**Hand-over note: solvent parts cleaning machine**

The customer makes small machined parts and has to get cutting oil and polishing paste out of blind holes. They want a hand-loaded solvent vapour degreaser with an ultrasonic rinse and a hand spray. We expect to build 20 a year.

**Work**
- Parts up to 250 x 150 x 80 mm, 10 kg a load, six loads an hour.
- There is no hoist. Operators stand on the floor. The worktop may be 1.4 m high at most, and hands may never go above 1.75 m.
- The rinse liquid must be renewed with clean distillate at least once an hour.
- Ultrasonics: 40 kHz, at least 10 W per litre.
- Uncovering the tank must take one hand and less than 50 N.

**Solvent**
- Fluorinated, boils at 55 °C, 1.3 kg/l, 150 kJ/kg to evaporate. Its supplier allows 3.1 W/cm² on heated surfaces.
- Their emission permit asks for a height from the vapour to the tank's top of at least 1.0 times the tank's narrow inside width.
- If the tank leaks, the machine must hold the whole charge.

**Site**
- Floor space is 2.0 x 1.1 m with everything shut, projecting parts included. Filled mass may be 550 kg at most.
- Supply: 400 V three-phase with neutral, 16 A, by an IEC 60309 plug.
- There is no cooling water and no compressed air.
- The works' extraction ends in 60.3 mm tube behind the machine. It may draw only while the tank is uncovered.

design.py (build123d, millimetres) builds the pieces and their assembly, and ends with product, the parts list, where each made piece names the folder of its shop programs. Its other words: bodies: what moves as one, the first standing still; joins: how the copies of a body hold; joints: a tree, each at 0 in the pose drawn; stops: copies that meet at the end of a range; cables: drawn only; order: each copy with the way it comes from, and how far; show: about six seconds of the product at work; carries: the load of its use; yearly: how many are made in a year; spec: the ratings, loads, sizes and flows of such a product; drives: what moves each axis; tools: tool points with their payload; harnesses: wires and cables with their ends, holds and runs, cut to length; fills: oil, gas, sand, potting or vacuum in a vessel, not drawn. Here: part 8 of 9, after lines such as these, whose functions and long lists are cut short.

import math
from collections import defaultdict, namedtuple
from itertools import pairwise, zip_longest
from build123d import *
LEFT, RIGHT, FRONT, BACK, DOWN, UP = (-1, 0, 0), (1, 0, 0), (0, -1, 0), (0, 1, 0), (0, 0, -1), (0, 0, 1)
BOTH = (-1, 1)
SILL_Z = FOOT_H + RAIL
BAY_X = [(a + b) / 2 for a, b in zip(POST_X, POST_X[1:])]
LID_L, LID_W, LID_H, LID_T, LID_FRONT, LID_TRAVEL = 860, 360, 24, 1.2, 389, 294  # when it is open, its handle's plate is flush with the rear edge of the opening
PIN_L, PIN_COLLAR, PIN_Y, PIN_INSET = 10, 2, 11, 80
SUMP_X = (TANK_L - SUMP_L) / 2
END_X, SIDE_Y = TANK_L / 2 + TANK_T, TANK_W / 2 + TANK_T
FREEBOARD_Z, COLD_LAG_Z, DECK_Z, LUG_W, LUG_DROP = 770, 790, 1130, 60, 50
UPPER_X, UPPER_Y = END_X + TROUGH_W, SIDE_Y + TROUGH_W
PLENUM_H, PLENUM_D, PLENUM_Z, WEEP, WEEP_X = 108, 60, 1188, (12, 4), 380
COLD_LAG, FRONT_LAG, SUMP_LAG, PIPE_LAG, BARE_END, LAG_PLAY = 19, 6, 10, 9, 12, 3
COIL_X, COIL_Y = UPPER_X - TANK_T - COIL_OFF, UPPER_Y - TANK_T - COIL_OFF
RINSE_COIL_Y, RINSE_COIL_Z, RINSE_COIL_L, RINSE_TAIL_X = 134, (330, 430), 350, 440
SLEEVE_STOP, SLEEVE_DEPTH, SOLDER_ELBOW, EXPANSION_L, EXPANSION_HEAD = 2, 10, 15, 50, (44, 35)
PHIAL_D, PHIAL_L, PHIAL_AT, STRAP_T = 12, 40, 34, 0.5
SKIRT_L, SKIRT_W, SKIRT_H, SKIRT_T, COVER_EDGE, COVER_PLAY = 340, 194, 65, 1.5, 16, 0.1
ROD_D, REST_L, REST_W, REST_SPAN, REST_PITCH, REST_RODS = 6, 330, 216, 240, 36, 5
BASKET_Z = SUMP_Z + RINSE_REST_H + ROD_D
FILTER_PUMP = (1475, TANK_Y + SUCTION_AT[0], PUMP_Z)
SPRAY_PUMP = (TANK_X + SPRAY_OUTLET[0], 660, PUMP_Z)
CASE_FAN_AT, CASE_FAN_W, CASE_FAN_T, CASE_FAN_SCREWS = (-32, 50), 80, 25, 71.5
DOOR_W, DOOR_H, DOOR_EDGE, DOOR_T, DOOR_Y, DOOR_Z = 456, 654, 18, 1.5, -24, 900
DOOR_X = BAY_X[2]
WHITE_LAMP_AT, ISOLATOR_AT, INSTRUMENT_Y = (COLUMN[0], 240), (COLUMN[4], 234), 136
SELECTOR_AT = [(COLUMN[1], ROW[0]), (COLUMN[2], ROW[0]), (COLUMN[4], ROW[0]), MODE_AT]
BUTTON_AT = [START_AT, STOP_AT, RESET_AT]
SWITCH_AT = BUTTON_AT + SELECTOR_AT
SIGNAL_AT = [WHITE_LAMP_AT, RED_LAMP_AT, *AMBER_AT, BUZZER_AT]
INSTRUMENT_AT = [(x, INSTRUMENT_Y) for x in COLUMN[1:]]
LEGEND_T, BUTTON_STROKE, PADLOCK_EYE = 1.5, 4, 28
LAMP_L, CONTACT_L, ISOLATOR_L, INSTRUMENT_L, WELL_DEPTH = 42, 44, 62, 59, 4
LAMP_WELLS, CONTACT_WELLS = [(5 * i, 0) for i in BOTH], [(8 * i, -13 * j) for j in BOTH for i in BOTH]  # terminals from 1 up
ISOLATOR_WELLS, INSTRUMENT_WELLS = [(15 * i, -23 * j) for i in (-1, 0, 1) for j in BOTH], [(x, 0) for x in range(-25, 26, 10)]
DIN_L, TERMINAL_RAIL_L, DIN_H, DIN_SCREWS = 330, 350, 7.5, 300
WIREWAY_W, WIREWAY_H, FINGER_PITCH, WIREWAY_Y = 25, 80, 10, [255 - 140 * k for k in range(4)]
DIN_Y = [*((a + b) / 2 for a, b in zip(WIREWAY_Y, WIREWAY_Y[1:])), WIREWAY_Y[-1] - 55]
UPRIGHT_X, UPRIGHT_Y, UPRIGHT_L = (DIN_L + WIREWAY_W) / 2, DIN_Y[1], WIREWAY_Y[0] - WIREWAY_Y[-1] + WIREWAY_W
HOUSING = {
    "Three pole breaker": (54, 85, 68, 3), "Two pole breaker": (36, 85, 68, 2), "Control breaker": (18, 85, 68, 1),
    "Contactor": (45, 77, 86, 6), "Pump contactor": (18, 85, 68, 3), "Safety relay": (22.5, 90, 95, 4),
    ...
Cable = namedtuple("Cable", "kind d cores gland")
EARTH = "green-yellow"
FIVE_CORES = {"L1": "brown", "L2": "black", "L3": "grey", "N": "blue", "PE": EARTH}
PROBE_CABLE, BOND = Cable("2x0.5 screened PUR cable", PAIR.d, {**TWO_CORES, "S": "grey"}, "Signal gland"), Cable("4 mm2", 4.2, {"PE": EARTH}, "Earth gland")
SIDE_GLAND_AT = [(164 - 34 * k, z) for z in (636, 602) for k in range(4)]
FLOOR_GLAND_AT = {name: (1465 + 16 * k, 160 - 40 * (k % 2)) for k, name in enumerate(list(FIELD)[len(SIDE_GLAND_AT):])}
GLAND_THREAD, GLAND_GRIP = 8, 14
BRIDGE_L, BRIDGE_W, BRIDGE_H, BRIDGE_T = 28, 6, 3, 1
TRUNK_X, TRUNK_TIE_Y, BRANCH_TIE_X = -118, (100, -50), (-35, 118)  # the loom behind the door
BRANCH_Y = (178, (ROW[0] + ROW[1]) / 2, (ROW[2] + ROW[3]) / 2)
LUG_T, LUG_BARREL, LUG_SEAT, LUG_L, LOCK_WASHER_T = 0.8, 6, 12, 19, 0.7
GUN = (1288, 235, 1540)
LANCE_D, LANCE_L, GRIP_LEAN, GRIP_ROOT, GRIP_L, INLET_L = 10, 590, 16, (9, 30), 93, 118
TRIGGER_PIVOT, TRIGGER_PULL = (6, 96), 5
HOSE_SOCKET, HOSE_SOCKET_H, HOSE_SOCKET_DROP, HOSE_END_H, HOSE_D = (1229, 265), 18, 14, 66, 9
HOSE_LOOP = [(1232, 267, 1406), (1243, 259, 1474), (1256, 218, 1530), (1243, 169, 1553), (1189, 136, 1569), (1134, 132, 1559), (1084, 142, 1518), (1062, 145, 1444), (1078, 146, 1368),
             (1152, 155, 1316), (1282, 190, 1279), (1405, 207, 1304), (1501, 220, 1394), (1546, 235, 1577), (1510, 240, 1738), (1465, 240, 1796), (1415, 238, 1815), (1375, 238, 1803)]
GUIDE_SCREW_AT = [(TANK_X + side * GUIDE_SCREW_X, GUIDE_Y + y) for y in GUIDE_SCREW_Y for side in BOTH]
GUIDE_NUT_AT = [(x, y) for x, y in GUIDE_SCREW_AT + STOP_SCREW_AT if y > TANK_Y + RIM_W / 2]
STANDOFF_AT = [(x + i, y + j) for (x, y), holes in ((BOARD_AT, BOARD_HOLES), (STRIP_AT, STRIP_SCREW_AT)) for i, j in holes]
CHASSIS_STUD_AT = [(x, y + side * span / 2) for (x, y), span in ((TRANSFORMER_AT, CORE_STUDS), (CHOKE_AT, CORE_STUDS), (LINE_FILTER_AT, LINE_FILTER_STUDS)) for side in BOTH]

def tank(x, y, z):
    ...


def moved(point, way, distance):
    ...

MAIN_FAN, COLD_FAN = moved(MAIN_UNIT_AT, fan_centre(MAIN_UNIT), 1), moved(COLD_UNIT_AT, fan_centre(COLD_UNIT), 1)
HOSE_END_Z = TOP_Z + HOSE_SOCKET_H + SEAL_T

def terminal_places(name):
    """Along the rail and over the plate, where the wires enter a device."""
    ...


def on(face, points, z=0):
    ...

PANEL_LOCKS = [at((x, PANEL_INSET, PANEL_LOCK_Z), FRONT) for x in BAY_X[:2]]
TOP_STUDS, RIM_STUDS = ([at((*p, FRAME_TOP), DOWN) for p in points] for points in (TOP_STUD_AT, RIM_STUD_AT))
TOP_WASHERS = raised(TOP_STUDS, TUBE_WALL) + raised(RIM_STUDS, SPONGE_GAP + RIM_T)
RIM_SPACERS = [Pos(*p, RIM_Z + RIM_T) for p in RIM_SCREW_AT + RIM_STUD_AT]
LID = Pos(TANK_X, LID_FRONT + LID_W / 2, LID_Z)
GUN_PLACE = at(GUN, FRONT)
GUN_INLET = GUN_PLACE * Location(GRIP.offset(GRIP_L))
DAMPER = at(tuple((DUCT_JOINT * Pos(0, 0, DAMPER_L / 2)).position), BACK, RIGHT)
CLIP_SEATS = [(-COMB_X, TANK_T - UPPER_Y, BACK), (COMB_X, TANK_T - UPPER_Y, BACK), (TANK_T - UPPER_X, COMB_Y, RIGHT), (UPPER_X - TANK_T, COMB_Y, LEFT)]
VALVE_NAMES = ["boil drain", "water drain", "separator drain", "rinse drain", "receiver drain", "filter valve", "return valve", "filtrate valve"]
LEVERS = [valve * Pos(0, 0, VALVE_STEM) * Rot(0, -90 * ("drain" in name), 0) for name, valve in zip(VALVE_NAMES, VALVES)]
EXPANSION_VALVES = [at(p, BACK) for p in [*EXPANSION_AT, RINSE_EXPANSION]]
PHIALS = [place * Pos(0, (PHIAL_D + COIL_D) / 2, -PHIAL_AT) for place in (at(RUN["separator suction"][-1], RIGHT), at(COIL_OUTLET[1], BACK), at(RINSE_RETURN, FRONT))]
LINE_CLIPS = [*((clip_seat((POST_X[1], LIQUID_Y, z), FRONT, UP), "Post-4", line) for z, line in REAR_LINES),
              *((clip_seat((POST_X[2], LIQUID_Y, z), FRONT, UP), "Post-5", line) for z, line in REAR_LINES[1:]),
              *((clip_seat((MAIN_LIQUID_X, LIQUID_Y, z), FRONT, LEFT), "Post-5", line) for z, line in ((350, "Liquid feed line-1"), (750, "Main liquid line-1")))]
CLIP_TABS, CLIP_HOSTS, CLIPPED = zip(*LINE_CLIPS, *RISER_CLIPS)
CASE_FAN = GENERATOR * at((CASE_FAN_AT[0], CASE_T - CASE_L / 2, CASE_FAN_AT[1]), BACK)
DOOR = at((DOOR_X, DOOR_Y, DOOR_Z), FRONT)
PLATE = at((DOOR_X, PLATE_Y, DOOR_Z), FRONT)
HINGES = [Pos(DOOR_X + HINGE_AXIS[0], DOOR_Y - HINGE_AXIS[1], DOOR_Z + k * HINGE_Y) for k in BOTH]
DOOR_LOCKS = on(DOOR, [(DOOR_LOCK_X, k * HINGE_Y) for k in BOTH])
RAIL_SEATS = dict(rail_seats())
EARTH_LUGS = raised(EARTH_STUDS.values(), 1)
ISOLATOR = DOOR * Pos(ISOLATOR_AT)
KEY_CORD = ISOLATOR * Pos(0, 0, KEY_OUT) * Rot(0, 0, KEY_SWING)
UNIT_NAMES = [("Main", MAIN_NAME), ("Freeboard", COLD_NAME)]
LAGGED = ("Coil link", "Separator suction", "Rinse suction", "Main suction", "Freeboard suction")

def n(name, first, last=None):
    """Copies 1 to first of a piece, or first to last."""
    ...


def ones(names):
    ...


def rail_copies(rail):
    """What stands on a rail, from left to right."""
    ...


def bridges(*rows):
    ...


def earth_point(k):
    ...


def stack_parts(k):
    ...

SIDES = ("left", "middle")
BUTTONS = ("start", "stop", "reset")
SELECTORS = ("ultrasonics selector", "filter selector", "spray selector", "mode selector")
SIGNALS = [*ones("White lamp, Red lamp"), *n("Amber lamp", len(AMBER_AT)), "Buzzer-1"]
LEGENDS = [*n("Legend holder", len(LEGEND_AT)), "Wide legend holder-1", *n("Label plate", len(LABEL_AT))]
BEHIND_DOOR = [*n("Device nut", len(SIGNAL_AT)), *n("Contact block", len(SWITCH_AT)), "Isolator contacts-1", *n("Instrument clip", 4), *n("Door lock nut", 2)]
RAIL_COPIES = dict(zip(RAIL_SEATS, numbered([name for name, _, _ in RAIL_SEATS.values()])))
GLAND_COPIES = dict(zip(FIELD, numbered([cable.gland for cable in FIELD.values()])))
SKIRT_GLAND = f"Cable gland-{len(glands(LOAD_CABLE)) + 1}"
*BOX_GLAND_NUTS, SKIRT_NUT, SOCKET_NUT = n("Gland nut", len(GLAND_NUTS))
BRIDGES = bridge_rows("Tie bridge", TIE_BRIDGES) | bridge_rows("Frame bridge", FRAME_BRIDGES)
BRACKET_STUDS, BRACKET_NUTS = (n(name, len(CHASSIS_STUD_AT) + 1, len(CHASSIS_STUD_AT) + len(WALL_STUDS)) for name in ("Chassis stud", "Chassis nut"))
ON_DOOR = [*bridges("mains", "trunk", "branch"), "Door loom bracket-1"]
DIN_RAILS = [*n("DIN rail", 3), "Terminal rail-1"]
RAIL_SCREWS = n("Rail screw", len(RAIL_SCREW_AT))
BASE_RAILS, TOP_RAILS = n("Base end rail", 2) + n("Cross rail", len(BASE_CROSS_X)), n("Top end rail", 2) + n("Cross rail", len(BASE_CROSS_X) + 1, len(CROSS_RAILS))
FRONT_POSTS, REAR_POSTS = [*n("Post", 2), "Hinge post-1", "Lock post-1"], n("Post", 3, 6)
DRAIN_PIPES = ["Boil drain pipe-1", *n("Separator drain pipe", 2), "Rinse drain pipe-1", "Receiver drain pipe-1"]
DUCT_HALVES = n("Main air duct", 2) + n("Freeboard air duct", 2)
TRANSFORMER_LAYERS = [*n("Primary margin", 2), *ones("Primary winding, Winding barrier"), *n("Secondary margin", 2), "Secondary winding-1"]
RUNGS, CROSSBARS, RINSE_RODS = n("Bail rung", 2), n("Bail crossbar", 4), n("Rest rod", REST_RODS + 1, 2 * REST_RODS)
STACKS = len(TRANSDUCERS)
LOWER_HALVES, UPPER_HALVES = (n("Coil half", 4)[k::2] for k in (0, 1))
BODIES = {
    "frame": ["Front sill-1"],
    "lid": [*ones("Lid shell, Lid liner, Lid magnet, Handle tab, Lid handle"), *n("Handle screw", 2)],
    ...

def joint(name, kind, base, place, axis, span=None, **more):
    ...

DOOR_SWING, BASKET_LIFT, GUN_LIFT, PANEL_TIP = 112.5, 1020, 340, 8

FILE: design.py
JOINTS = [
    joint("lid", "slide", "frame", LID, FRONT, [0, LID_TRAVEL], lifts_off=True),
    joint("basket", "slide", "frame", tank(SUMP_X, 0, BASKET_Z), UP, [0, BASKET_LIFT], loose=True),  # it is carried freely, and goes into either sump
    joint("gun", "slide", "frame", GUN, UP, [0, GUN_LIFT], comes_out=True, holds_by="hand"),  # out of its holster it is free on its hose
    joint("trigger", "hinge", "gun", GUN_PLACE * Pos(TRIGGER_PIVOT), FRONT, [0, TRIGGER_PULL]),
    joint("door", "hinge", "frame", HINGES[0], DOWN, [0, DOOR_SWING], holds_by="hand"),
    *(joint(f"door lock {k}", "hinge", "door", place, BACK, [0, 90]) for k, place in enumerate(DOOR_LOCKS, 1)),
    joint("isolator", "hinge", "door", ISOLATOR, BACK, [0, 90]),
    joint("key", "hinge", "isolator", KEY_CORD, FRONT, [0, 90], flexes="Key cord-1", after={"isolator": 90}, holds_by="hand"),  # the key dangles on its cord, and stays plumb as the knob turns
    *(joint(name, "slide", "door", place, BACK, [0, BUTTON_STROKE]) for name, place in zip(BUTTONS, on(DOOR, BUTTON_AT))),
    *(joint(name, "hinge", "door", place, BACK, [0, 90]) for name, place in zip(SELECTORS, on(DOOR, SELECTOR_AT))),
    *(joint(f"{side} panel", "turn-slide", "frame", (x, PIN_Y - 6, SILL_Z), Vector(UP).rotate(Axis.X, PANEL_TIP), {"turn": [0, PANEL_TIP], "slide": [0, PIN_L - 3]}, about=list(RIGHT),
            after={f"{side} lock": 90, f"{side} panel.turn": PANEL_TIP}, lifts_off=True, holds_by="hand") for side, x in zip(SIDES, BAY_X)),  # nothing stops them: the hand tips them and lifts them off their pins
    *(joint(f"{side} lock", "hinge", f"{side} panel", place, FRONT, [0, 90]) for side, place in zip(SIDES, PANEL_LOCKS)),
    *(joint(name, "hinge", "frame", place, Plane(place).y_dir * (1 if "drain" in name else -1), [0, 90]) for name, place in zip(VALVE_NAMES, LEVERS)),
    joint("spray pump", "hinge", "frame", SPRAY_PUMP, RIGHT), joint("filter pump", "hinge", "frame", FILTER_PUMP, RIGHT), joint("damper", "hinge", "frame", DAMPER, RIGHT, [0, 90]),
    joint("main fan", "hinge", "frame", MAIN_FAN, RIGHT), joint("freeboard fan", "hinge", "frame", COLD_FAN, RIGHT), joint("generator fan", "hinge", "frame", CASE_FAN * Pos(0, 0, CASE_FAN_T / 2), BACK),
]


# ---- Order of assembly

def put(copies, way=UP, travel=1400):
    return {"put": [copies] if isinstance(copies, str) else copies, "from": list(way), "travel": travel}


def singly(copies, way, travel):
    return [put(copy, way, travel) for copy in copies]


def led(copies, *path):
    return {"put": [copies] if isinstance(copies, str) else copies, "path": [list(move) for move in path]}


def from_inside(copies, way):
    """Lowered into an open case, then pushed home."""
    return led(copies, Vector(way) * 25, (0, 0, 200))


def wrapped(copies, how):
    return {"put": copies, "in_place": how}


def group(name, first, *steps):
    return {"group": name, "steps": [{"put": [first] if isinstance(first, str) else first}, *steps]}


FRAME_STEPS = [
    {"put": ["Front sill-1"]}, put(BASE_RAILS), put("Long rail-1"), put(n("Foot bush", 4), DOWN, 60),
    group("tray", "Drip tray-1", *singly(ones("Tray well, Well floor"), DOWN, 60)), put("@tray"),
    *(step for k in (1, 2) for step in (group(f"stool {k}", f"Pump stool-{k}", put(n("Stool nut", 4 * k - 3, 4 * k), DOWN, 40)), put(f"@stool {k}"))),
    put([*n("Shelf leg", 8), *n("Floor stud", 8), *n("Unit bearer", 2)]), put(n("Mount stud", 4)), put(ones("Cold shelf, Generator shelf")), put([*n("Floor stud", 9, 12), *n("Mount stud", 5, 8)]),
    put(FRONT_POSTS + REAR_POSTS), put(ones("Left lock bar, Middle lock bar")),
    put(n("Panel tab", 8), FRONT, 40), put(n("Panel tab", 9, 12), LEFT, 40), put(n("Panel tab", 13, 16), RIGHT, 40), put(n("Panel tab", 17, 28), BACK, 40),
    put([*n("Clip tab", len(LINE_CLIPS)), "Inlet plate-1"], LEFT, 200), put("Short cable tray-1", RIGHT, 600), *(led(copy, (40, 0, 0), (0, 0, 900)) for copy in ("Short cable tray-2", "Cable stay-1")), put("Earth stud-2", BACK, 40),
    put(["Cable stay-2", *bridges("shelf side")], LEFT, 40), put(bridges("shelf front"), FRONT, 40),
    put(n("Long rail", 2, 3), UP, 100), put(TOP_RAILS, UP, 100), put(["Duct hanger-1", *bridges("under shelf", "cross rail")], DOWN, 60), put(bridges("rear rail"), FRONT, 40),
    put(n("Rivet nut", 2), RIGHT, 40), put(n("Rivet nut", 3, 4), LEFT, 40),
    put(n("Rivet nut", 5, 6), BACK, 40), put("Filter bracket-1", BACK, 40), put(n("Filter washer", 2), BACK, 40), put(n("Bracket screw", 2), BACK, 40),
    *(step for k in range(1, 5) for step in (group(f"foot {k}", f"Levelling foot-{k}", put(f"Foot nut-{k}")), put(f"@foot {k}", DOWN, 60))),
]

TANK_STEPS = [
    group("separator floor", "Separator floor-1", put("Water standpipe-1")),
    group("separator", "Separator shell-1", put(n("Probe boss", 7, 8), BACK), *singly(ones("Separator baffle, Separator coil, Separator front"), FRONT, 200), put("@separator floor", DOWN), put("Vessel flange-1")),
    group("throat", "Throat wall-1", put(n("Basket saddle", 4), BACK)),
    group("plenum", "Throat back-1", put(n("Basket saddle", 5, 8), FRONT), put("Extraction plenum-1", BACK), put("Duct stub-1", BACK)),
    *(group(f"stack {k}", f"Transducer cone-{k}", *singly(stack_parts(k), DOWN, 80)) for k in range(1, STACKS + 1)),
    group("receiver", "Receiver floor-1", put("Pipe boss-8", DOWN), put("Receiver shell-1"), put(["Pipe boss-2", "Pipe boss-7"], RIGHT), put("Probe boss-9", BACK), put("Vessel front-1", FRONT), put("Vessel flange-2")),
    *(group(name, lower, put(upper)) for name, lower, upper in zip(("condensing coil", "freeboard coil"), LOWER_HALVES, UPPER_HALVES)),
    group("freeboard", "Freeboard back-1", put("@condensing coil", FRONT), put("@freeboard coil", FRONT), led(n("Rear coil clip", 4), (0, -50, 0), (0, 0, 400)), put("Freeboard wall-1", FRONT), put("Probe boss-4", LEFT),
          *(led([f"Coil clip-{k}", f"Coil clip-{k + len(CLIP_SEATS)}"], Vector(way) * 50, (0, 0, 400)) for k, (_, _, way) in enumerate(CLIP_SEATS, 1))),
    *(group(f"leg {k}", f"Tank leg-{k}", put(f"Leg cap-{k}")) for k in range(1, 5)),
    group("skirt", "Transducer skirt-1", put(n("Cover nut", 3, 4), FRONT), group("skirt front", "Skirt front-1", put(n("Cover nut", 2), BACK)), put("@skirt front", FRONT)),
    group("tank", "Boil sump-1",
          put("Weir-1"), put("Radiating floor-1", DOWN), put("Rinse end wall-1"), put("Tank back-1", BACK), led("Rinse coil-1", (-45, 0, 0), (0, -400, 0)), put("Tank front-1", FRONT),
          put([*n("Heater boss", 3), "Pipe boss-1", *n("Probe boss", 2)], LEFT), put([*n("Pipe boss", 3, 5), "Probe boss-3", "Probe boss-10"], RIGHT), put(["Pipe boss-6", *n("Vessel bracket", 4)], BACK),
          put(["Cleanout neck-1", *n("Probe boss", 5, 6), *n("Rest bar", 2)], FRONT), put("Cleanout ring-1", FRONT), put(n("Transducer stud", STACKS), DOWN), put("@skirt", DOWN),
          led("Trough floor-1", (-20, 20, 1), (0, 0, 100)), led("Trough front-1", (20, -20, 1), (0, 0, 100)), put("@freeboard"),
          put("Tank deck-1"), put("Lifting lug-1", LEFT), put("Lifting lug-2", RIGHT), put("@throat"), put("@plenum"), put("Rim flange-1"), put(n("Rim spacer", len(RIM_SPACERS))),
          *(put(f"@leg {k}", DOWN) for k in range(1, 5)), put("Drain rail-1", DOWN), put(n("Leg sole", 4), DOWN), put("Condensate pipe-1", DOWN), put("@separator", BACK), put("Overflow pipe-1", BACK), put("@receiver", BACK),
          put("Separator vent-1", BACK), put("Receiver vent-1", BACK), put(["Holster drain-1", *n("Clip tab", len(LINE_CLIPS) + 1, len(CLIP_TABS))], RIGHT),
          put([*n("Drain boss", 5), "Long cable tray-1"], FRONT), put("Cable stay-3", BACK), put(DRAIN_PIPES, DOWN), put("Earth stud-1", RIGHT, 200),
          led(SKIRT_GLAND, (0, 20, 0), (400, 0, 0)), led(SKIRT_NUT, (0, -40, 0), (90, 0, 0), (0, 0, -300)),
          *(put(f"@stack {k}", DOWN) for k in range(1, STACKS + 1)),
          put([*n("Hot gas tee", 2), *n("Solder sleeve", 4)], BACK), put(n("Expansion valve", 2), BACK), put(n("Solder elbow", 2), RIGHT),
          put(ones("Left lagging, Sump floor lagging"), LEFT), put("Sump end lagging-1", LEFT), put("Right lagging-1", RIGHT), put("Back lagging-1"),
          put(ones("Front lagging, Gauge lagging"), FRONT), put("Sump corner lagging-1", BACK), led("Sump back lagging-1", (0, 35, 0), (-600, 0, 0)),
          led("Sump front lagging-1", (0, 0, 150), (300, 0, 0), (0, 0, -150), (0, -300, 0)), put([*n("Heater gasket", 3), *n("Seal ring", 2), "Seal ring-4"], LEFT), put(["Seal ring-3", "Seal ring-5"], RIGHT),
          put([*n("Immersion heater", 3), *ones("Level switch, Probe gland, Temperature probe"), "Temperature probe-3"], LEFT), put([*n("Level switch", 2, 3), "Temperature probe-2", "Vapour switch-1"], RIGHT),
          wrapped(["Limit probe-1"], "threaded"), wrapped(["Limit strap-1"], "wound"),
          put("Cleanout gasket-1", FRONT), put("Cleanout cover-1", FRONT), put(n("Cleanout bolt", 6), FRONT),
          *(put([f"Ball valve-{k}", f"Valve lever-{k}"], FRONT) for k in range(1, 6)), put(n("Drain plug", 5), FRONT), put(["Ball valve-7", "Valve lever-7"], RIGHT),
          put("Elbow fitting-2", BACK), put("Elbow fitting-1", RIGHT), put("Elbow fitting-3", DOWN), led("Return trap-1", (0, 0, -60), (0, 400, 0)),
          put(n("Vessel gasket", 2), UP, 200), put(n("Vessel lid", 2), UP, 200), put(n("Star knob", 8))),
]

GENERATOR_STEPS = [
    group("transformer", "Coil former-1", *(wrapped([layer], "wound") for layer in TRANSFORMER_LAYERS), put("Transformer core-1"), put("Transformer core-2", DOWN)),
    group("choke", "Coil former-2", wrapped(["Choke winding-1"], "wound"), put("Choke core-1"), put("Choke core-2", DOWN)),
    group("power stage", "Generator board-1", put(n("Power transistor", 2))),
    group("generator", "Generator chassis-1", put([*n("Board standoff", len(STANDOFF_AT)), *n("Chassis stud", len(CHASSIS_STUD_AT))], DOWN), from_inside(n("Hood nut", 2), RIGHT), from_inside(n("Hood nut", 3, 4), LEFT),
          put(n("Generator foot", 2), DOWN), *singly(earth_point(5), UP, 200),
          put("Generator inlet-1", FRONT), put("Generator socket-1", BACK), from_inside(SOCKET_NUT, FRONT),
          put(ones("Generator fan frame, Generator fan")), put(n("Fan screw", 4), FRONT), from_inside(n("Fan nut", 2), BACK), from_inside(n("Fan nut", 3, 4), BACK),
          put("Heat sink-1"), put(n("Sink screw", 2), DOWN), from_inside(n("Insulating wafer", 2), RIGHT), put("@power stage"), put("Terminal strip-1"), put(n("Board screw", len(STANDOFF_AT))),
          from_inside([*n("Transistor screw", 2), *ones("Thermal switch, Bridge rectifier")], RIGHT), from_inside("Rectifier screw-1", RIGHT),
          put(ones("Line filter, Line filter can")), put("@transformer"), put("@choke"), put(n("Core pad", 2)), put(n("Core strap", 2)), put(n("Chassis nut", len(CHASSIS_STUD_AT))),
          put("Generator hood-1"), put(n("Hood screw", 2), LEFT), put(n("Hood screw", 3, 4), RIGHT)),
]

SOLE_WAYS = [[*([(x, 0, 0)] if x else []), (0, 0, 40), (0, y, 0)] for y, shifts in ((-300, (0, 50, 0, 0)), (600, (0, 50, -280, 130))) for x in shifts]
CLIP_SCREW_STEPS = [put(f"Clip screw-{k}", Plane(seat).z_dir, 30) for k, seat in enumerate(CLIP_TABS, 1)]
PLANT_STEPS = [
    put(["Pump-1", "Pump impeller-1"]), put([*n("Pump screw", 4), "Riser tee-1"]), put("Straight fitting-1", LEFT, 60),
    put("@tank"), *(led(f"{name}-{k}", (0, 0, 26), *way_out) for name in ("Floor washer", "Floor nut") for k, way_out in enumerate(SOLE_WAYS, 1)),
    group("suction", "Suction tee-1", *singly(ones("Rinse suction line, Rinse suction lagging"), FRONT, 200), put("Separator suction line-1", LEFT)), put("@suction", BACK),
    led("Spray suction pipe-1", (-60, 0, 0), (0, 400, 0)), *singly(["Seal ring-6", *ones("Orifice fitting, Bypass pipe")], BACK, 400),
    *(put([f"Gauge body-{k}", f"Gauge glass-{k}", *n("Gauge bolt", 2 * k - 1, 2 * k)], way) for k, way in enumerate((FRONT, BACK), 1)),
    *(led(copies, (16, 0, 0), (0, 0, -60), (700, 0, 0)) for copies in (["Ball valve-8", "Valve lever-8"], "Straight fitting-4")),
    put(["Ball valve-6", "Valve lever-6"], RIGHT), put("Straight fitting-2", RIGHT), put(ones("Filter suction pipe, Filter return pipe"), RIGHT),
    group("filter", "Filter head-1", put("Straight fitting-5", LEFT), put("Straight fitting-6", RIGHT), *singly(ones("Filter seal, Filter cartridge, Filter bowl, Filter ring"), DOWN, 400)),
    put("@filter", RIGHT), *(led(copies, (0, 0, 40), (0, -300, 0)) for copies in (n("Filter washer", 3, 4), n("Filter screw", 2))),
    group("filter pump", ["Pump-2", "Pump impeller-2"], put("Strainer-1", LEFT), put("Straight fitting-3", LEFT), put("Elbow fitting-4")),
    led("@filter pump", (20, 0, 0), (0, 0, 15), (700, 0, 0)), *singly(n("Pump screw", 5, 8), UP, 200), put("Filter feed pipe-1", RIGHT),
    put(n("Rubber mount", 8), UP, 40),
    *(led([*(f"{name} {part}-1" for part in ("condenser", "compressor", "fan", "fan guard")), *n(f"{name} guard screw", 4)], (0, 0, 30), (700, 0, 0)) for name, _ in UNIT_NAMES),
    led("@generator", (0, 0, 30), (-400, 0, 0)), *singly([*n("Mount bush", 3, 8), *n("Floor washer", 11, 20), *n("Floor nut", 11, 20)], UP, 30),
    *(led(copies, (0, 0, 30), (0, -72, 0), (500, 0, 0)) for copies in (n("Mount bush", 2), n("Floor washer", 9, 10), n("Floor nut", 9, 10))),
    group("rinse feed", "Expansion valve-3", put("Coil nipple-1", FRONT), *singly(ones("Valve nipple, Rinse valve"), BACK, 100)), put("@rinse feed", BACK),
    group("liquid", "Liquid tee-1", put("Liquid feed line-1", DOWN), put("Main liquid line-1"), put("Rinse liquid line-1", LEFT)),
    led("@liquid", (0, 14, 0), (-20, 0, 0), (0, -14, 0), (0, 0, 120), (-45, 0, 0), (0, 0, 1200)), led("Main suction line-1", (0, 14, 0), (-110, 0, 80), (0, 500, 0)),
    *(led(copy, (0, 0, 12), (0, 500, 0)) for copy in ones("Regulator line, Capacity regulator")), put("Shelf grommet-1", UP, 40), led("Capacity line-1", (0, 0, 55), (50, 0, 0), (0, 0, 800)),
    led("Coil link line-1", (0, 60, 0), (-10, 400, 0)), led("Freeboard suction line-1", (0, 14, 0), (0, 0, 700)), led("Freeboard liquid line-1", (0, 14, 0), (30, 0, 0), (0, 0, 45), (0, -13, 0), (0, 0, 700)),
    group("defrost", "Defrost valve-1", put("Defrost line-1", LEFT), put("Hot gas line-1", RIGHT)), led("@defrost", (0, 0, 90), (-108, 0, 0), (0, 0, 600)),
    wrapped([f"{name} lagging-1" for name in LAGGED if name != "Rinse suction"], "opened"),
    *(led(copies, (0, 35, 0), (0, 0, 300)) for copies in ("Duct coupling-1", ones("Damper body, Damper disc"), "Duct coupling-2")), put("Extraction duct-1", BACK),
    led("Valve phial-1", (0, 0, 30), (0, 450, 0)), put("Valve phial-2", RIGHT, 60), led("Valve phial-3", (0, 0, 15), (-35, 0, 0), (0, 500, 0)), wrapped(n("Phial strap", 3), "wound"),
    led("Inlet lagging-1", (-30, 0, 0), (0, 0, 600)), led("Outlet lagging-1", (30, 0, 0), (0, 0, 600)),
    wrapped(n("Line clip", len(LINE_CLIPS)), "opened"), *CLIP_SCREW_STEPS[:len(LINE_CLIPS)],
]

SIDE_GLANDS, FLOOR_GLANDS = list(GLAND_COPIES.values())[:len(SIDE_GLAND_AT)], [GLAND_COPIES[name] for name in FLOOR_GLAND_AT]
ELECTRIC_STEPS = [
    group("switchgear", "Mounting plate-1", put([*DIN_RAILS, *n("Wireway", 4)], FRONT), put(RAIL_SCREWS[:-4], FRONT),
          *(put(list(filter(None, copies)), RIGHT, 400) for copies in zip_longest(*map(rail_copies, range(4)))),  # each also clips on and off from the front
          put(n("Upright wireway", 2), FRONT), put(RAIL_SCREWS[-4:], FRONT)),
    group("box rim", "Box rim-1", put(n("Lock cup", 2), BACK), put(n("Lock cup end", 4), BACK)),
    group("box", "Box shell-1", put("Box roof-1"), put("Box floor-1", DOWN), put(bridges("roof"), FRONT), put([*bridges("side"), *BRACKET_STUDS], LEFT), put(bridges("riser", "back"), BACK),
          put("@box rim", FRONT), put("Earth stud-3", LEFT, 60), put(n("Plate standoff", 4), BACK), put("@switchgear", FRONT), put(n("Plate screw", 4), FRONT),
          *(led(copies, (35, 0, 0), (0, -300, 0)) for copies in ("Wall loom bracket-1", BRACKET_NUTS)), *(led(copy, (-30, 0, 0), (0, -300, 0)) for copy in earth_point(3)[1:])),
    put("@box", FRONT), put([*n("Box spacer", 2), *n("Hinge frame leaf", 2)], FRONT),
    put(n("Box screw", 2), RIGHT, 60), put(n("Box screw", 3, 4), LEFT, 60),
    put(SIDE_GLANDS, LEFT, 30), *singly(BOX_GLAND_NUTS[:len(SIDE_GLANDS)], RIGHT, 35), put(FLOOR_GLANDS, DOWN, 30),
    led([*BOX_GLAND_NUTS[len(SIDE_GLANDS):], *n("Power gland nut", 2), *n("Earth gland nut", 2)], (0, 0, 35), (0, -300, 0)),
    *singly(earth_point(1)[1:], RIGHT, 40), *singly(earth_point(2)[1:], BACK, 40),
    group("inlet", "Supply inlet-1", put("Inlet hood-1", FRONT)), put("@inlet", BACK), put(n("Inlet screw", 4), BACK),
    put(n("Heater cap", 3), LEFT, 40), led("Pump lid-1", (0, 0, 15), (0, 300, 0)), led("Pump lid-2", (0, 0, 15), (300, 0, 0)),
    led("Main terminal lid-1", (0, -70, 0), (600, 0, 0)), led("Freeboard terminal lid-1", (0, -20, 0), (600, 0, 0)), put(n("Wireway cover", 4), FRONT), put(n("Upright cover", 2), FRONT),
    group("door", "Control door-1", put(ON_DOOR, BACK), *singly(earth_point(4), BACK, 60), put("Door gasket-1", BACK), put(LEGENDS, FRONT), put(SIGNALS, FRONT),
          *(put([f"Button bezel-{k}", f"{name.capitalize()} button-1"], FRONT) for k, name in enumerate(BUTTONS, 1)),
          *(put([f"Selector bezel-{k}", f"Selector knob-{k}"], FRONT) for k in range(1, 5)), *(put([f"Instrument-{k}", f"Instrument keys-{k}"], FRONT) for k in range(1, 5)),
          put(ones("Isolator plate, Isolator knob"), FRONT), *(put([f"Door lock-{k}", f"Door lock insert-{k}"], FRONT) for k in (1, 2)),
          put(BEHIND_DOOR, BACK), put(n("Door cam", 2), BACK), put(n("Door cam screw", 2), BACK), put(n("Hinge door leaf", 2), FRONT), put(n("Hinge screw", 4), BACK)),
    put("@door", FRONT), led(n("Hinge pin", 2), (0, 0, 45), (0, -100, 0)),
    put("Cabinet key-1", FRONT), wrapped(["Key cord-1"], "tied"),
]

SKIN_STEPS = [
    group("worktop", "Worktop-1", put(ones("Hose socket, Holster collar")), put([*n("Worktop stud", len(TOP_STUDS)), *n("Rim stud", len(RIM_STUDS)), "Holster tube-1"], DOWN), put("Holster cap-1", DOWN),
          put([*n("Guide nut", len(GUIDE_NUT_AT)), "Seal ring-7"], DOWN), put("Riser head fitting-1", DOWN)),
    put("Rim gasket-1"), put("@worktop"), *singly(["Lid switch-1", *n("Worktop washer", len(TOP_WASHERS) - 3), *n("Worktop nut", len(TOP_WASHERS) - 3)], DOWN, 45),
    *(led(n(name, len(TOP_WASHERS))[-3:], (0, 0, -10), (0, PLENUM_D, 0), (130, 0, -30), (0, 450, 0)) for name in ("Worktop washer", "Worktop nut")),
    wrapped(ones("Spray riser, Holster hose"), "threaded"), wrapped(n("Ear clip", 2), "threaded"), wrapped(n("Riser clip", 2), "opened"), *CLIP_SCREW_STEPS[len(LINE_CLIPS):],
    put([*ones("Left lid guide, Right lid guide"), "Seal ring-8"]), put([*n("Guide screw", len(GUIDE_SCREW_AT)), *n("Stop screw", 4), "Hose end-1"]),
    group("boil rest", n("Boil rest hoop", 2), put(n("Rest rod", REST_RODS))), put("@boil rest"),
    group("rinse rest", n("Rest cross rod", 2), put(RINSE_RODS)), put("@rinse rest"),
    group("basket", "Basket-1", put("Basket bail-1"), put(RUNGS, BACK), put(CROSSBARS, BACK)), put("@basket"),
    group("liner", "Lid liner-1", put("Lid magnet-1")),
    group("lid", "Lid shell-1", put("@liner", DOWN), put("Handle tab-1", FRONT), put("Lid handle-1"), put(n("Handle screw", 2), DOWN)), put("@lid"),
    put(BODIES["gun"] + BODIES["trigger"]),
    led("Transducer cover-1", (0, 0, -COVER_EDGE), (-1200, 0, 0)), put(n("Cover screw", 2), FRONT, 40), put(n("Cover screw", 3, 4), BACK, 40),
    group("right side", "Right side panel-1", *singly(DUCT_HALVES, LEFT, 100)), put(ones("Main air seal, Freeboard air seal"), RIGHT),
    put("Left side panel-1", LEFT), put(n("Panel screw", 9, 12), LEFT), put("@right side", RIGHT), put(n("Panel screw", 13, 16), RIGHT),
    put(ones("Left rear panel, Middle rear panel, Right rear panel"), BACK), put(n("Panel screw", 17, 28), BACK),
    *(step for k, side in enumerate(SIDES, 1) for step in (
        group(f"{side} panel", f"{side.capitalize()} access panel-1", put(n("Panel pin", 2 * k - 1, 2 * k), DOWN), put([f"Panel lock-{k}", f"Panel lock plug-{k}", f"Panel lock wing-{k}"], FRONT),
              put(f"Panel lock nut-{k}", BACK)),
        {**led(f"@{side} panel", (0, -2, 14), (0, -300, 0)), "turn": {"at": [0, PIN_Y - 6, SILL_Z], "axis": list(RIGHT), "angle": PANEL_TIP}})),
    *(led(n(name, 2), (0, 9, 0), (0, 0, 130), (0, -200, 0)) for name in ("Panel cam", "Panel cam screw")),
    put(ones("Left fascia, Middle fascia, Pump panel"), FRONT), put([*n("Panel screw", 8), "Nameplate-1"], FRONT),
]


# ---- The hose, and the capillaries

def hose():
    """Braided PTFE hose DN6, from the worktop through one loose turn to the gun."""
    tail = GUN_INLET * Pos(0, 0, INLET_L)
    points = [Vector(p) for p in [(*HOSE_SOCKET, HOSE_END_Z + HOSE_END_H), *HOSE_LOOP, tail.position]]
    ways = [Vector(UP), *((c - a).normalized() for a, c in zip(points, points[2:])), -Plane(tail).z_dir]
    return {"d": HOSE_D, "finish": "#6b675c plastic", "through": [["gun" if k > len(points) - 7 else "frame", list(p), list(way)] for k, (p, way) in enumerate(zip(points, ways))]}


def between_bends(points, reach):
    """Places and directions on the straights between corner points; a bend takes reach on each side of its corner."""
    run = []
    for a, b in zip(points, points[1:]):
        length = (b - a).length
        spots = (reach, length - reach) if length > 2 * reach + 1 else (length / 2,) if length > reach else ()
        run += [(a + (b - a) * (spot / length), (b - a) / length) for spot in spots]
    return run


def lead_out(end, corner, reach):
    way = (corner - end).normalized()
    return [(end, way), (corner - way * reach, way)] if (corner - end).length > reach + 1 else [(end, way)]


def backward(run):
    return [(point, -way) for point, way in reversed(run)]


def rounded(points, d, diameters=4):
    """A run along the corner points, with bends of so many diameters where there is room."""
    points, reach = [Vector(p) for p in points], diameters * d
    return lead_out(points[0], points[1], reach) + between_bends(points[1:-1], reach) + backward(lead_out(points[-1], points[-2], reach))


def fixed(run, face=Pos(0, 0, 0), body="frame"):
    plane = Plane(face)
    return [[body, list(plane.from_local_coords(point)), list(plane.from_local_coords(way) - plane.origin)] for point, way in run]


def cable(d, finish, through):
    return {"d": d, "finish": finish, "through": through}


def tip(place, z, x=0, y=0):
    return tuple((place * Pos(x, y, z)).position)


def capillary(valve, phial, way):
    """From the head of an expansion valve by the corners of way to its phial."""
    head, end = tip(valve, EXPANSION_L / 2, -EXPANSION_HEAD[0] / 2, EXPANSION_HEAD[1]), tip(phial, PHIAL_L / 2)
    return cable(2, "copper", fixed(rounded([head, moved(head, RIGHT, 20), *way, tip(phial, PHIAL_L / 2 + 20), end], 3)))


def along_back(valve):
    return [tank(side * (COIL_X - 80), UPPER_Y + COLD_LAG + 1, valve.position.Z + EXPANSION_HEAD[1] + 9) for side in BOTH]


CAPILLARY_WAYS = [[*along_back(EXPANSION_VALVES[0]), tank(COIL_X - 50, UPPER_Y + COLD_LAG + 1, FREEBOARD_Z - 20), *(tank(END_X + 10, SIDE_Y + 5, z) for z in (680, RINSE_COIL_Z[0] + 30)),
                   tip(PHIALS[0], PHIAL_L / 2 + 20, -30, 16)],
                  [*along_back(EXPANSION_VALVES[1]), tip(PHIALS[1], PHIAL_L / 2 + 20, 45)],
                  [tip(PHIALS[2], PHIAL_L / 2 + 20, 40)]]
CABLES = [
    hose(),
    *map(capillary, EXPANSION_VALVES, PHIALS, CAPILLARY_WAYS),
]


# ---- Wiring: ends, holds and runs

def tidy(point):
    return tuple(round(v, 2) + 0.0 for v in point)


def spot(place, z=0, x=0, y=0):
    return tidy(tip(place, z, x, y))


def end(copy, by, place, pins=None, **more):
    """z of place points the way that the plug or the wire comes out; pins are given by x and y on it."""
    named = {"pins": {str(pin): spot(place, 0, *point) for pin, point in pins.items()}} if pins else {}
    return {"on": copy, "by": by, "at": spot(place), "out": tidy(Plane(place).z_dir), **named, **more}


def strip(point, way, **more):
    """Where a sheath ends, and its cores go on."""
    return {"by": "strip", "at": tidy(point), "along": tidy(way), **more}


def lug(k):
    """The crimp barrel of an earth lug."""
    return {"on": f"Earth stud-{k}", "drawn": f"Earth lug-{k}", "by": "ring M6", "at": spot(EARTH_LUGS[k - 1], LUG_BARREL / 2, LUG_L), "out": tidy(Plane(EARTH_LUGS[k - 1]).x_dir)}


def grip(copy, place):
    """The seal of a gland."""
    return {"by": copy, "at": spot(place, GLAND_GRIP), "along": tidy(Plane(place).z_dir)}


def tie(copy, seat, *diameters):
    """A tie round cables that lie on a seat, along its x."""
    bundle = diameters[0] if len(diameters) == 1 else 1.2 * math.hypot(*diameters)
    return {"tie": copy, "at": spot(seat, bundle / 2), "along": tidy(Plane(seat).x_dir)}


def taut(one, other):
    """The length of a straight run between two holds."""
    return math.ceil(math.dist(one["at"], other["at"]))


def bridge_seat(row, k):
    copy, _, place = BRIDGES[row][k]
    return copy, place * Pos(0, 0, BRIDGE_H)


def cable_of(cable, first, last, nets, amps, pins=None):
    """nets: of its cores in turn; pins: of its cores at the last end, where they differ from the cores' names."""
    return {"kind": cable.kind, "d": cable.d, "from": first, "to": last,
            "cores": [[net, core, str((pins or {}).get(core, core)), colour, 0 if core in ("PE", "S") else amps] for net, (core, colour) in zip(nets, cable.cores.items())]}


def runs(routes):
    """Cuts routes into runs from one end or hold to the next. A run that has a length hangs freely; the others are dressed by hand along their corners."""
    found = {}
    for route in routes:
        stops = [k for k, step in enumerate(route) if isinstance(step, str)]
        for first, last in pairwise(stops):
            a, *way, b = route[first:last + 1]
            free = way and isinstance(way[0], int)
            found.setdefault(frozenset((a, b)), {"via": [a, *way, b]} if free else {"via": [a, 0, *way, b], "dressed": True})
    return list(found.values())


# ---- The circuit
# Supply: 400 V 3N~ 16 A from the works, by the inlet at the rear, to the isolator Q0; 24 V 6 A from the transformer T1, behind Q7 and through Q8.
# What stays live with Q0 off is marked orange: three covered terminals and a sheathed cable of its own. The door's loom carries 24 V only.
# Heaters, 3 x 230 V 4.4 A in star: Q1, K0, K1. Main condensing unit, 400 V 4.2 A: Q2, K2. Freeboard unit, 230 V 2.8 A: Q3, K3. Both have their own fans and pressure switches.
# Spray pump, 230 V 0.8 A: Q4, K4. Filter pump, 230 V 0.8 A: Q5, K5. Generator, 230 V 2.5 A: Q6, K6; its screened lead feeds the eight stacks in parallel.
# Defrost valve, 24 V 0.4 A, coils, lamps and buzzer: relays of the logic module. Buttons, selectors, timer, rinse thermostat, vapour switch and the levels: its inputs.
# Rinse valve, 24 V 0.4 A: the rinse thermostat. Damper, 24 V 0.8 A: Q8, through the lid switch.
# Through the logic module a low rinse sump stops the generator and the filter pump; a low receiver, or vapour that is not up at its switch, stops the spray pump.
# The stop button lies in the feed of the safety chain: boil level, vapour thermostat, overheat cutout, K2, safety relay.
# The safety relay drops K0 and K1, and the feed of K4 to K6; K1 also follows the boil thermostat. The condensing units run on, to hold the vapour down.
# The blue button resets the relay through the mirror contacts of K0 and K1, so that it stays off if one of them has welded.
# Each probe goes to its thermostat, and the limit probe on the middle heater to the cutout; their screens are earthed at the rail only.
# Tank, frame, box, door and generator have an earth stud each; the earth terminals are joined by their rail, and 0 V is earthed.
#
# A net's chain names the terminals that one wire after another joins. On the rails odd terminals lie on top, and a terminal block goes by its cable and core.
# Contactor: 1 to 6 poles, 7 and 8 make, 9 and 10 coil, 11 and 12 break. Pump contactor: 1 to 4 poles, 5 and 6 coil.
# Safety relay: 1 coil, 2 and 4 its 0 V, 3 reset, 5 to 8 contacts. T1: 3 and 5 mains, 2 secondary, 4 and 6 its 0 V.
# Logic module: 1 and 2 supply, inputs on top, relays below; 36 feeds the relays of K4 to K6, and 35 the others.
# Cutout: 1 and 2 supply, 3 and 5 contact, 4 and 6 probe.
# Instrument: 1 and 2 supply, 3 and 4 probe or start, 5 and 6 contact. Contact block: 1 and 2 make, 3 and 4 break.
PHASES = list(enumerate((1, 3, 5), 1))
# Each single-phase load's breaker and contactor, and its amps
SINGLE_PHASE = {"cold_unit": (3, 2.8), "spray_pump": (4, 0.8), "filter_pump": (5, 0.8), "generator": (6, 2.5)}
LINE_AMPS, NEUTRAL_AMPS, HEATER_AMPS, MAIN_UNIT_AMPS, T1_AMPS = 11.9, 4.5, 4.4, 4.2, 0.7
CONTROL_AMPS, DOOR_AMPS, VALVE_AMPS, DAMPER_AMPS, COIL_AMPS, SIGNAL_AMPS, PROBE_AMPS = 5, 2, 0.4, 0.8, 0.3, 0.02, 0.001
FEED, LIVE, NEUTRAL, CONTROL, COMMON = "2.5 mm2 black", "1.5 mm2 black", "1.5 mm2 blue", "0.75 mm2 red", "0.75 mm2 white"
AMBER_LAMPS = [f"{name}_lamp" for name in ("spray", "sonic", "filter", "heating", "cooling", "freeboard", "ready", "level")]
SWITCHES = [*BUTTONS, "sonic_switch", "filter_switch", "spray_switch", "mode_switch"]
STATS = {"boil_probe": "boil_stat", "rinse_probe": "rinse_stat", "vapour_probe": "vapour_stat"}
Net = namedtuple("Net", "name wire amps chain")

def feed_nets():
    """From the supply's terminals to the isolator, and from there to the breakers; the cores of both cables go on from where their sheaths end."""
    for (k, pin), breakers in zip(PHASES, ("Q3.1", "Q4.1 Q6.1", "Q5.1 Q7.1")):
        core = f"2.5 mm2 {FIVE_CORES[f'L{k}']}"
        yield from (Net(f"L{k}", core, LINE_AMPS, chain) for chain in (f"supply:L{k} live_box.L{k}", f"live_door.L{k} Q0_in.{pin}"))
        yield from (Net(f"Q0_L{k}", core, LINE_AMPS, chain) for chain in (f"Q0_out.{pin + 1} feed_door.L{k}", f"feed_box.L{k} Q1.{pin}"))
        yield Net(f"Q0_L{k}", FEED, LINE_AMPS - HEATER_AMPS, f"Q1.{pin} Q2.{pin} {breakers}")


def probe_nets():
    """The cores of the leads from the probes' terminals to the thermostats, at both ends of their sheaths."""
    for probe, stat in STATS.items():
        for (core, colour), pin in zip(PROBE_CABLE.cores.items(), (3, 4, None)):
            net = Net(f"{probe}_{core}".upper(), f"0.25 mm2 {colour}", PROBE_AMPS, f"{probe}:{core} {probe}_box.{core}")
            yield from [net, net._replace(chain=f"{probe}_door.{core} {stat}.{pin}")] if pin else [net]


FEED_NETS, PROBE_NETS = list(feed_nets()), list(probe_nets())
POWER_NETS = [
    Net("N", "2.5 mm2 blue", NEUTRAL_AMPS, "heater1:N heater2:N heater3:N main_unit:N supply:N Q7.3 Q6.3 Q5.3 Q4.3 Q3.3"),
    *(net for k, pin in PHASES for net in (
        Net(f"Q1_L{k}", LIVE, HEATER_AMPS, f"Q1.{pin + 1} K0.{pin}"), Net(f"K0_L{k}", LIVE, HEATER_AMPS, f"K0.{pin + 1} K1.{pin + 1}"), Net(f"HEATER{k}", LIVE, HEATER_AMPS, f"K1.{pin} heater{k}:L"),
        Net(f"Q2_L{k}", LIVE, MAIN_UNIT_AMPS, f"Q2.{pin + 1} K2.{pin}"), Net(f"MAIN_UNIT_L{k}", LIVE, MAIN_UNIT_AMPS, f"K2.{pin + 1} main_unit:L{k}"))),
    *(net for load, (k, amps) in SINGLE_PHASE.items() for core, wire, pin in (("L", LIVE, 1), ("N", NEUTRAL, 3)) for net in (
        Net(f"Q{k}_{core}", wire, amps, f"Q{k}.{pin + 1} K{k}.{pin}"), Net(f"{load.upper()}_{core}", wire, amps, f"K{k}.{pin + 1} {load}:{core}"))),
    Net("T1_L", LIVE, T1_AMPS, "Q7.2 T1.3"), Net("T1_N", NEUTRAL, T1_AMPS, "Q7.4 T1.5"),
]
CONTROL_NETS = [
    Net("T1_24V", "1.5 mm2 red", CONTROL_AMPS, "T1.2 Q8.1"),
    Net("24V", "1 mm2 red", CONTROL_AMPS, "door:a Q8.2 safety.7 K1.7 K6.7 logic.35 logic.1 cutout.1"),
    Net("24V", CONTROL, DAMPER_AMPS + 3 * SIGNAL_AMPS, "cutout.1 rinse_level:a vapour_switch:a receiver_level:a lid_switch:a"),
    Net("0V", "1 mm2 white", CONTROL_AMPS, "T1.4 logic.2 cutout.2 safety.2 K1.10 K2.10 K3.10 K4.6 K5.6 K6.10 door:b"),
    Net("0V", COMMON, DAMPER_AMPS + 2 * VALVE_AMPS, "T1.4 damper:b defrost:b rinse_valve:b"),
    Net("K0_0V", COMMON, COIL_AMPS, "K0.9 safety.4"),
    Net("CHAIN4", CONTROL, COIL_AMPS, "K2.7 cutout.5 logic.27"), Net("CHAIN5", CONTROL, COIL_AMPS, "K2.8 safety.1"),
    Net("RESET2", CONTROL, SIGNAL_AMPS, "K0.12 K1.12"), Net("RESET3", CONTROL, SIGNAL_AMPS, "K1.11 safety.3"),
    Net("SAFE", CONTROL, 4 * COIL_AMPS, "logic.29 safety.8 K0.10 logic.36"), Net("HEAT1", CONTROL, COIL_AMPS, "logic.22 safety.5"),
    *(Net(name.upper(), CONTROL, SIGNAL_AMPS, f"{name}:b logic.{pin}") for name, pin in (("rinse_level", 19), ("receiver_level", 21), ("vapour_switch", 33))),
    *(Net(f"{coil[:2]}_COIL", CONTROL, COIL_AMPS, f"logic.{24 + 2 * k} {coil}") for k, coil in enumerate("K2.9 K3.9 K4.5 K5.5 K6.9".split())),
    Net("DEFROST", CONTROL, VALVE_AMPS, "logic.34 defrost:a"), Net("DAMPER", CONTROL, DAMPER_AMPS, "lid_switch:b damper:a"),
    *(Net(f"LIMIT_PROBE_{core.upper()}", "0.5 mm2 violet", PROBE_AMPS, f"limit_probe:{core} cutout.{pin}") for core, pin in zip("ab", (4, 6))),
]
LOOM_NETS = [
    Net("24V", CONTROL, DOOR_AMPS, "door:a.2 white_lamp.1 boil_stat.1 rinse_stat.1 rinse_stat.5 vapour_stat.1 timer.1 timer.5 spray_switch.1 mode_switch.1 reset.1 filter_switch.1 sonic_switch.1 start.1 stop.3"),
    Net("0V", COMMON, DOOR_AMPS / 2, "door:b.2 white_lamp.2 boil_stat.2 rinse_stat.2 vapour_stat.2 timer.2 timer.4 spray_lamp.2 red_lamp.2 filter_lamp.2 sonic_lamp.2 "
                         "heating_lamp.2 cooling_lamp.2 ready_lamp.2 level_lamp.2 freeboard_lamp.2 buzzer.2"),
    Net("PE", f"2.5 mm2 {EARTH}", 0, "supply:PE door.1"), Net("PE", f"1.5 mm2 {EARTH}", 0, "frame:PE T1.6"),
    Net("CHAIN1", CONTROL, COIL_AMPS, "stop.4 logic.5 boil_level:a"), Net("CHAIN2", CONTROL, COIL_AMPS, "vapour_stat.5 logic.23 boil_level:b"), Net("CHAIN3", CONTROL, COIL_AMPS, "vapour_stat.6 cutout.3 logic.25"),
    Net("RESET1", CONTROL, SIGNAL_AMPS, "reset.2 K0.11"), Net("HEAT2", CONTROL, COIL_AMPS, "boil_stat.5 safety.6"), Net("K1_COIL", CONTROL, COIL_AMPS, "boil_stat.6 K1.9"),
    Net("HEATING", CONTROL, SIGNAL_AMPS, "heating_lamp.1 K1.8 logic.31"), Net("RINSE_VALVE", CONTROL, VALVE_AMPS, "rinse_stat.6 logic.15 rinse_valve:a"),
    Net("TIMER_START", CONTROL, SIGNAL_AMPS, "timer.3 K6.8"), Net("TIMER_END", CONTROL, SIGNAL_AMPS, "timer.6 logic.17"), Net("START", CONTROL, SIGNAL_AMPS, "start.2 logic.3"),
    *(Net(name.upper(), CONTROL, SIGNAL_AMPS, f"{name}.2 logic.{7 + 2 * k}") for k, name in enumerate(SWITCHES[len(BUTTONS):])),
    *(Net(name.upper(), CONTROL, SIGNAL_AMPS, f"{name}.1 logic.{4 + 2 * k}") for k, name in enumerate(["red_lamp", "buzzer", *(lamp for lamp in AMBER_LAMPS if lamp != "heating_lamp")])),
]


# ---- The wiring in the box and on its door
POWER_LAYER, CONTROL_LAYER, FEED_LAYER, LOOM_LAYER, PROBE_LAYER = 24, 36, 38, 49, 36  # how high each bundle lies in the wireways
SWERVE = 7  # from a terminal to where its wire turns toward a slot
DOOR_ARCH, BRANCH_RISE = 90, 9  # behind the door's face
LOOM_D, LOOM_LOOP_L, MAINS_LOOP_L = 19, 440, 480
PROBE_LEAD = Cable("2x0.25 screened cable", 4.7, PROBE_CABLE.cores, None)
ISOLATOR_CABLE = Cable("3x2.5 flexible cable", 8.5, {core: FIVE_CORES[core] for core in ("L1", "L2", "L3")}, None)
# Each device on the door: its copy, its place, the depth of its rear face, and its terminals
Device = namedtuple("Device", "copy at depth wells")
DEVICES = {
    **{tag: Device(copy, point, LAMP_L - LEGEND_T * (tag != "buzzer"), LAMP_WELLS) for tag, copy, point in zip(["white_lamp", "red_lamp", *AMBER_LAMPS, "buzzer"], SIGNALS, SIGNAL_AT)},
    **{tag: Device(f"Contact block-{k}", point, DOOR_T + CONTACT_L, CONTACT_WELLS) for k, (tag, point) in enumerate(zip(SWITCHES, SWITCH_AT), 1)},
    **{tag: Device(f"Instrument-{k}", point, INSTRUMENT_L, INSTRUMENT_WELLS) for k, (tag, point) in enumerate(zip([*STATS.values(), "timer"], INSTRUMENT_AT), 1)},
}
ISOLATOR_DEVICE = Device("Isolator contacts-1", ISOLATOR_AT, DOOR_T + ISOLATOR_L, ISOLATOR_WELLS)


def on_plate(x, y, z):
    return spot(PLATE, z, x, y)


def on_door(x, y, depth):
    return spot(DOOR, -depth, x, y)


def tag_and_pin(terminal):
    """A device's tag and its pin; a terminal block's top needs none."""
    tag, _, pin = terminal.partition(".")
    return tag, int(pin) if pin.isdigit() else pin or 1


def end_name(terminal):
    """On the plate each terminal is an end of its own, and on the door each pair."""
    tag, pin = tag_and_pin(terminal)
    return f"{tag}/{pin}" if tag in RAIL_SEATS else f"{tag}/{pin - 1 + pin % 2}" if tag in DEVICES else tag


def terminals_of(nets, tags):
    return list(dict.fromkeys(terminal for net in nets for terminal in net.chain.split() if tag_and_pin(terminal)[0] in tags))


def mouth(terminal):
    """Of a terminal on the plate: x, y and z, the middle of the wireway that it faces, and the side on which that lies."""
    tag, pin = tag_and_pin(terminal)
    name, row, x = RAIL_SEATS[tag]
    (along, z), side = terminal_places(name)[(pin - 1) // 2], 1 if pin % 2 else -1
    return (x + along, DIN_Y[row] + side * HOUSING[name][1] / 2, z), WIREWAY_Y[min(row + (side < 0), len(WIREWAY_Y) - 1)], side


def ferrules(copy, mouths, out):
    """Wires with ferrules in neighbouring terminals; two wires in one terminal share a twin ferrule."""
    middle = sum(map(Vector, mouths.values()), Vector()) / len(mouths)
    return {"on": copy, "by": "ferrule", "at": tidy(middle), "out": out, "pins": {str(pin): point for pin, point in mouths.items()}}


def device_end(device, pins):
    x, y = device.at
    return ferrules(device.copy, {pin: on_door(x + device.wells[pin - 1][0], y + device.wells[pin - 1][1], device.depth) for pin in sorted(pins)}, BACK)


def rail_end(terminal):
    (tag, pin), (point, _, side) = tag_and_pin(terminal), mouth(terminal)
    return ferrules(RAIL_COPIES[tag], {pin: on_plate(*point)}, (0, 0, side))


def through_slot(terminal, upright, layer):
    """The corners from a terminal through the nearest slot between two fingers, and its seat in the middle of that wireway, where it has turned toward the upright."""
    (x, y, z), level, side = mouth(terminal)
    gap = max(-DIN_SCREWS / 2, min(DIN_SCREWS / 2, FINGER_PITCH * round(x / FINGER_PITCH)))
    slot = on_plate(gap, level - side * (WIREWAY_W / 2 - 1), z + (layer - z) / 5 + (x - gap) / 3)  # wires in one slot lie over each other
    return [on_plate(x, y + side * SWERVE, z), slot], (gap + math.copysign(FINGER_PITCH / 2, upright), level)


def over_arch(point):
    """The corners from behind a device over an arch to the nearest branch, and its seat there."""
    x, y = point[0] - DOOR_X, point[2] - DOOR_Z
    level = min(BRANCH_Y, key=lambda level: abs(level - y))
    return [on_door(x, y, DOOR_ARCH), on_door(x, level, DOOR_ARCH)], (round(x, 1), level)


def passed(stations, start, goal):
    """The stations after start, up to goal."""
    return sorted({v for v in (*stations, goal) if v != start and min(start, goal) <= v <= max(start, goal)}, key=lambda v: abs(v - start))


def ways_to(seats, root, place, ties=None):
    """The way from each end by its corners to its seat, along that row to the trunk, and along the trunk to the root."""
    (trunk, goal), ties = root, ties or {}
    stations = [*ties, *(seat for _, seat in seats.values())]
    ways = {}
    for name, (steps, (x, y)) in seats.items():
        points = [(x, y), *((u, y) for u in passed([u for u, v in stations if v == y], x, trunk)), *((trunk, v) for v in passed([v for _, v in stations], y, goal))]
        ways[name] = [name, *steps, *(ties.get(point) or place(*point) for point in points)]
    return ways


def plate_ways(terminals, root, layer, seats=None):
    return ways_to({**{end_name(terminal): through_slot(terminal, root[0], layer) for terminal in terminals}, **(seats or {})}, root, lambda x, y: on_plate(x, y, layer))


def between(one, other):
    """From end to end, by the ways that lead from both to the same root."""
    meeting = next(step for step in one if step in other)
    return one[:one.index(meeting)] + other[other.index(meeting)::-1]


def forked(routes):
    """The breakouts where routes part, and the routes with their names in place of those points."""
    next_to = defaultdict(set)
    for a, b in (pair for route in routes for pair in pairwise(step for step in route if not isinstance(step, int))):
        next_to[a].add(b)
        next_to[b].add(a)
    forks = {point: f"fork{k}" for k, point in enumerate((point for point, others in next_to.items() if len(others) > 2 and not isinstance(point, str)), 1)}
    holds = {name: {"at": point, "along": UP if abs(point[0] - DOOR_X) in (UPRIGHT_X, -TRUNK_X) else RIGHT} for point, name in forks.items()}
    return holds, [[forks.get(step, step) for step in route] for route in routes]


def wireway_of(point):
    """The wireway that a point lies in, if any."""
    x, y, z = Plane(PLATE).to_local_coords(point)
    if z < WIREWAY_H and abs(y - UPRIGHT_Y) < UPRIGHT_L / 2:
        if abs(x) > DIN_L / 2:
            return f"Upright wireway-{1 + (x > 0)}"
        return next((f"Wireway-{k}" for k, level in enumerate(WIREWAY_Y, 1) if abs(y - level) < WIREWAY_W / 2), None)
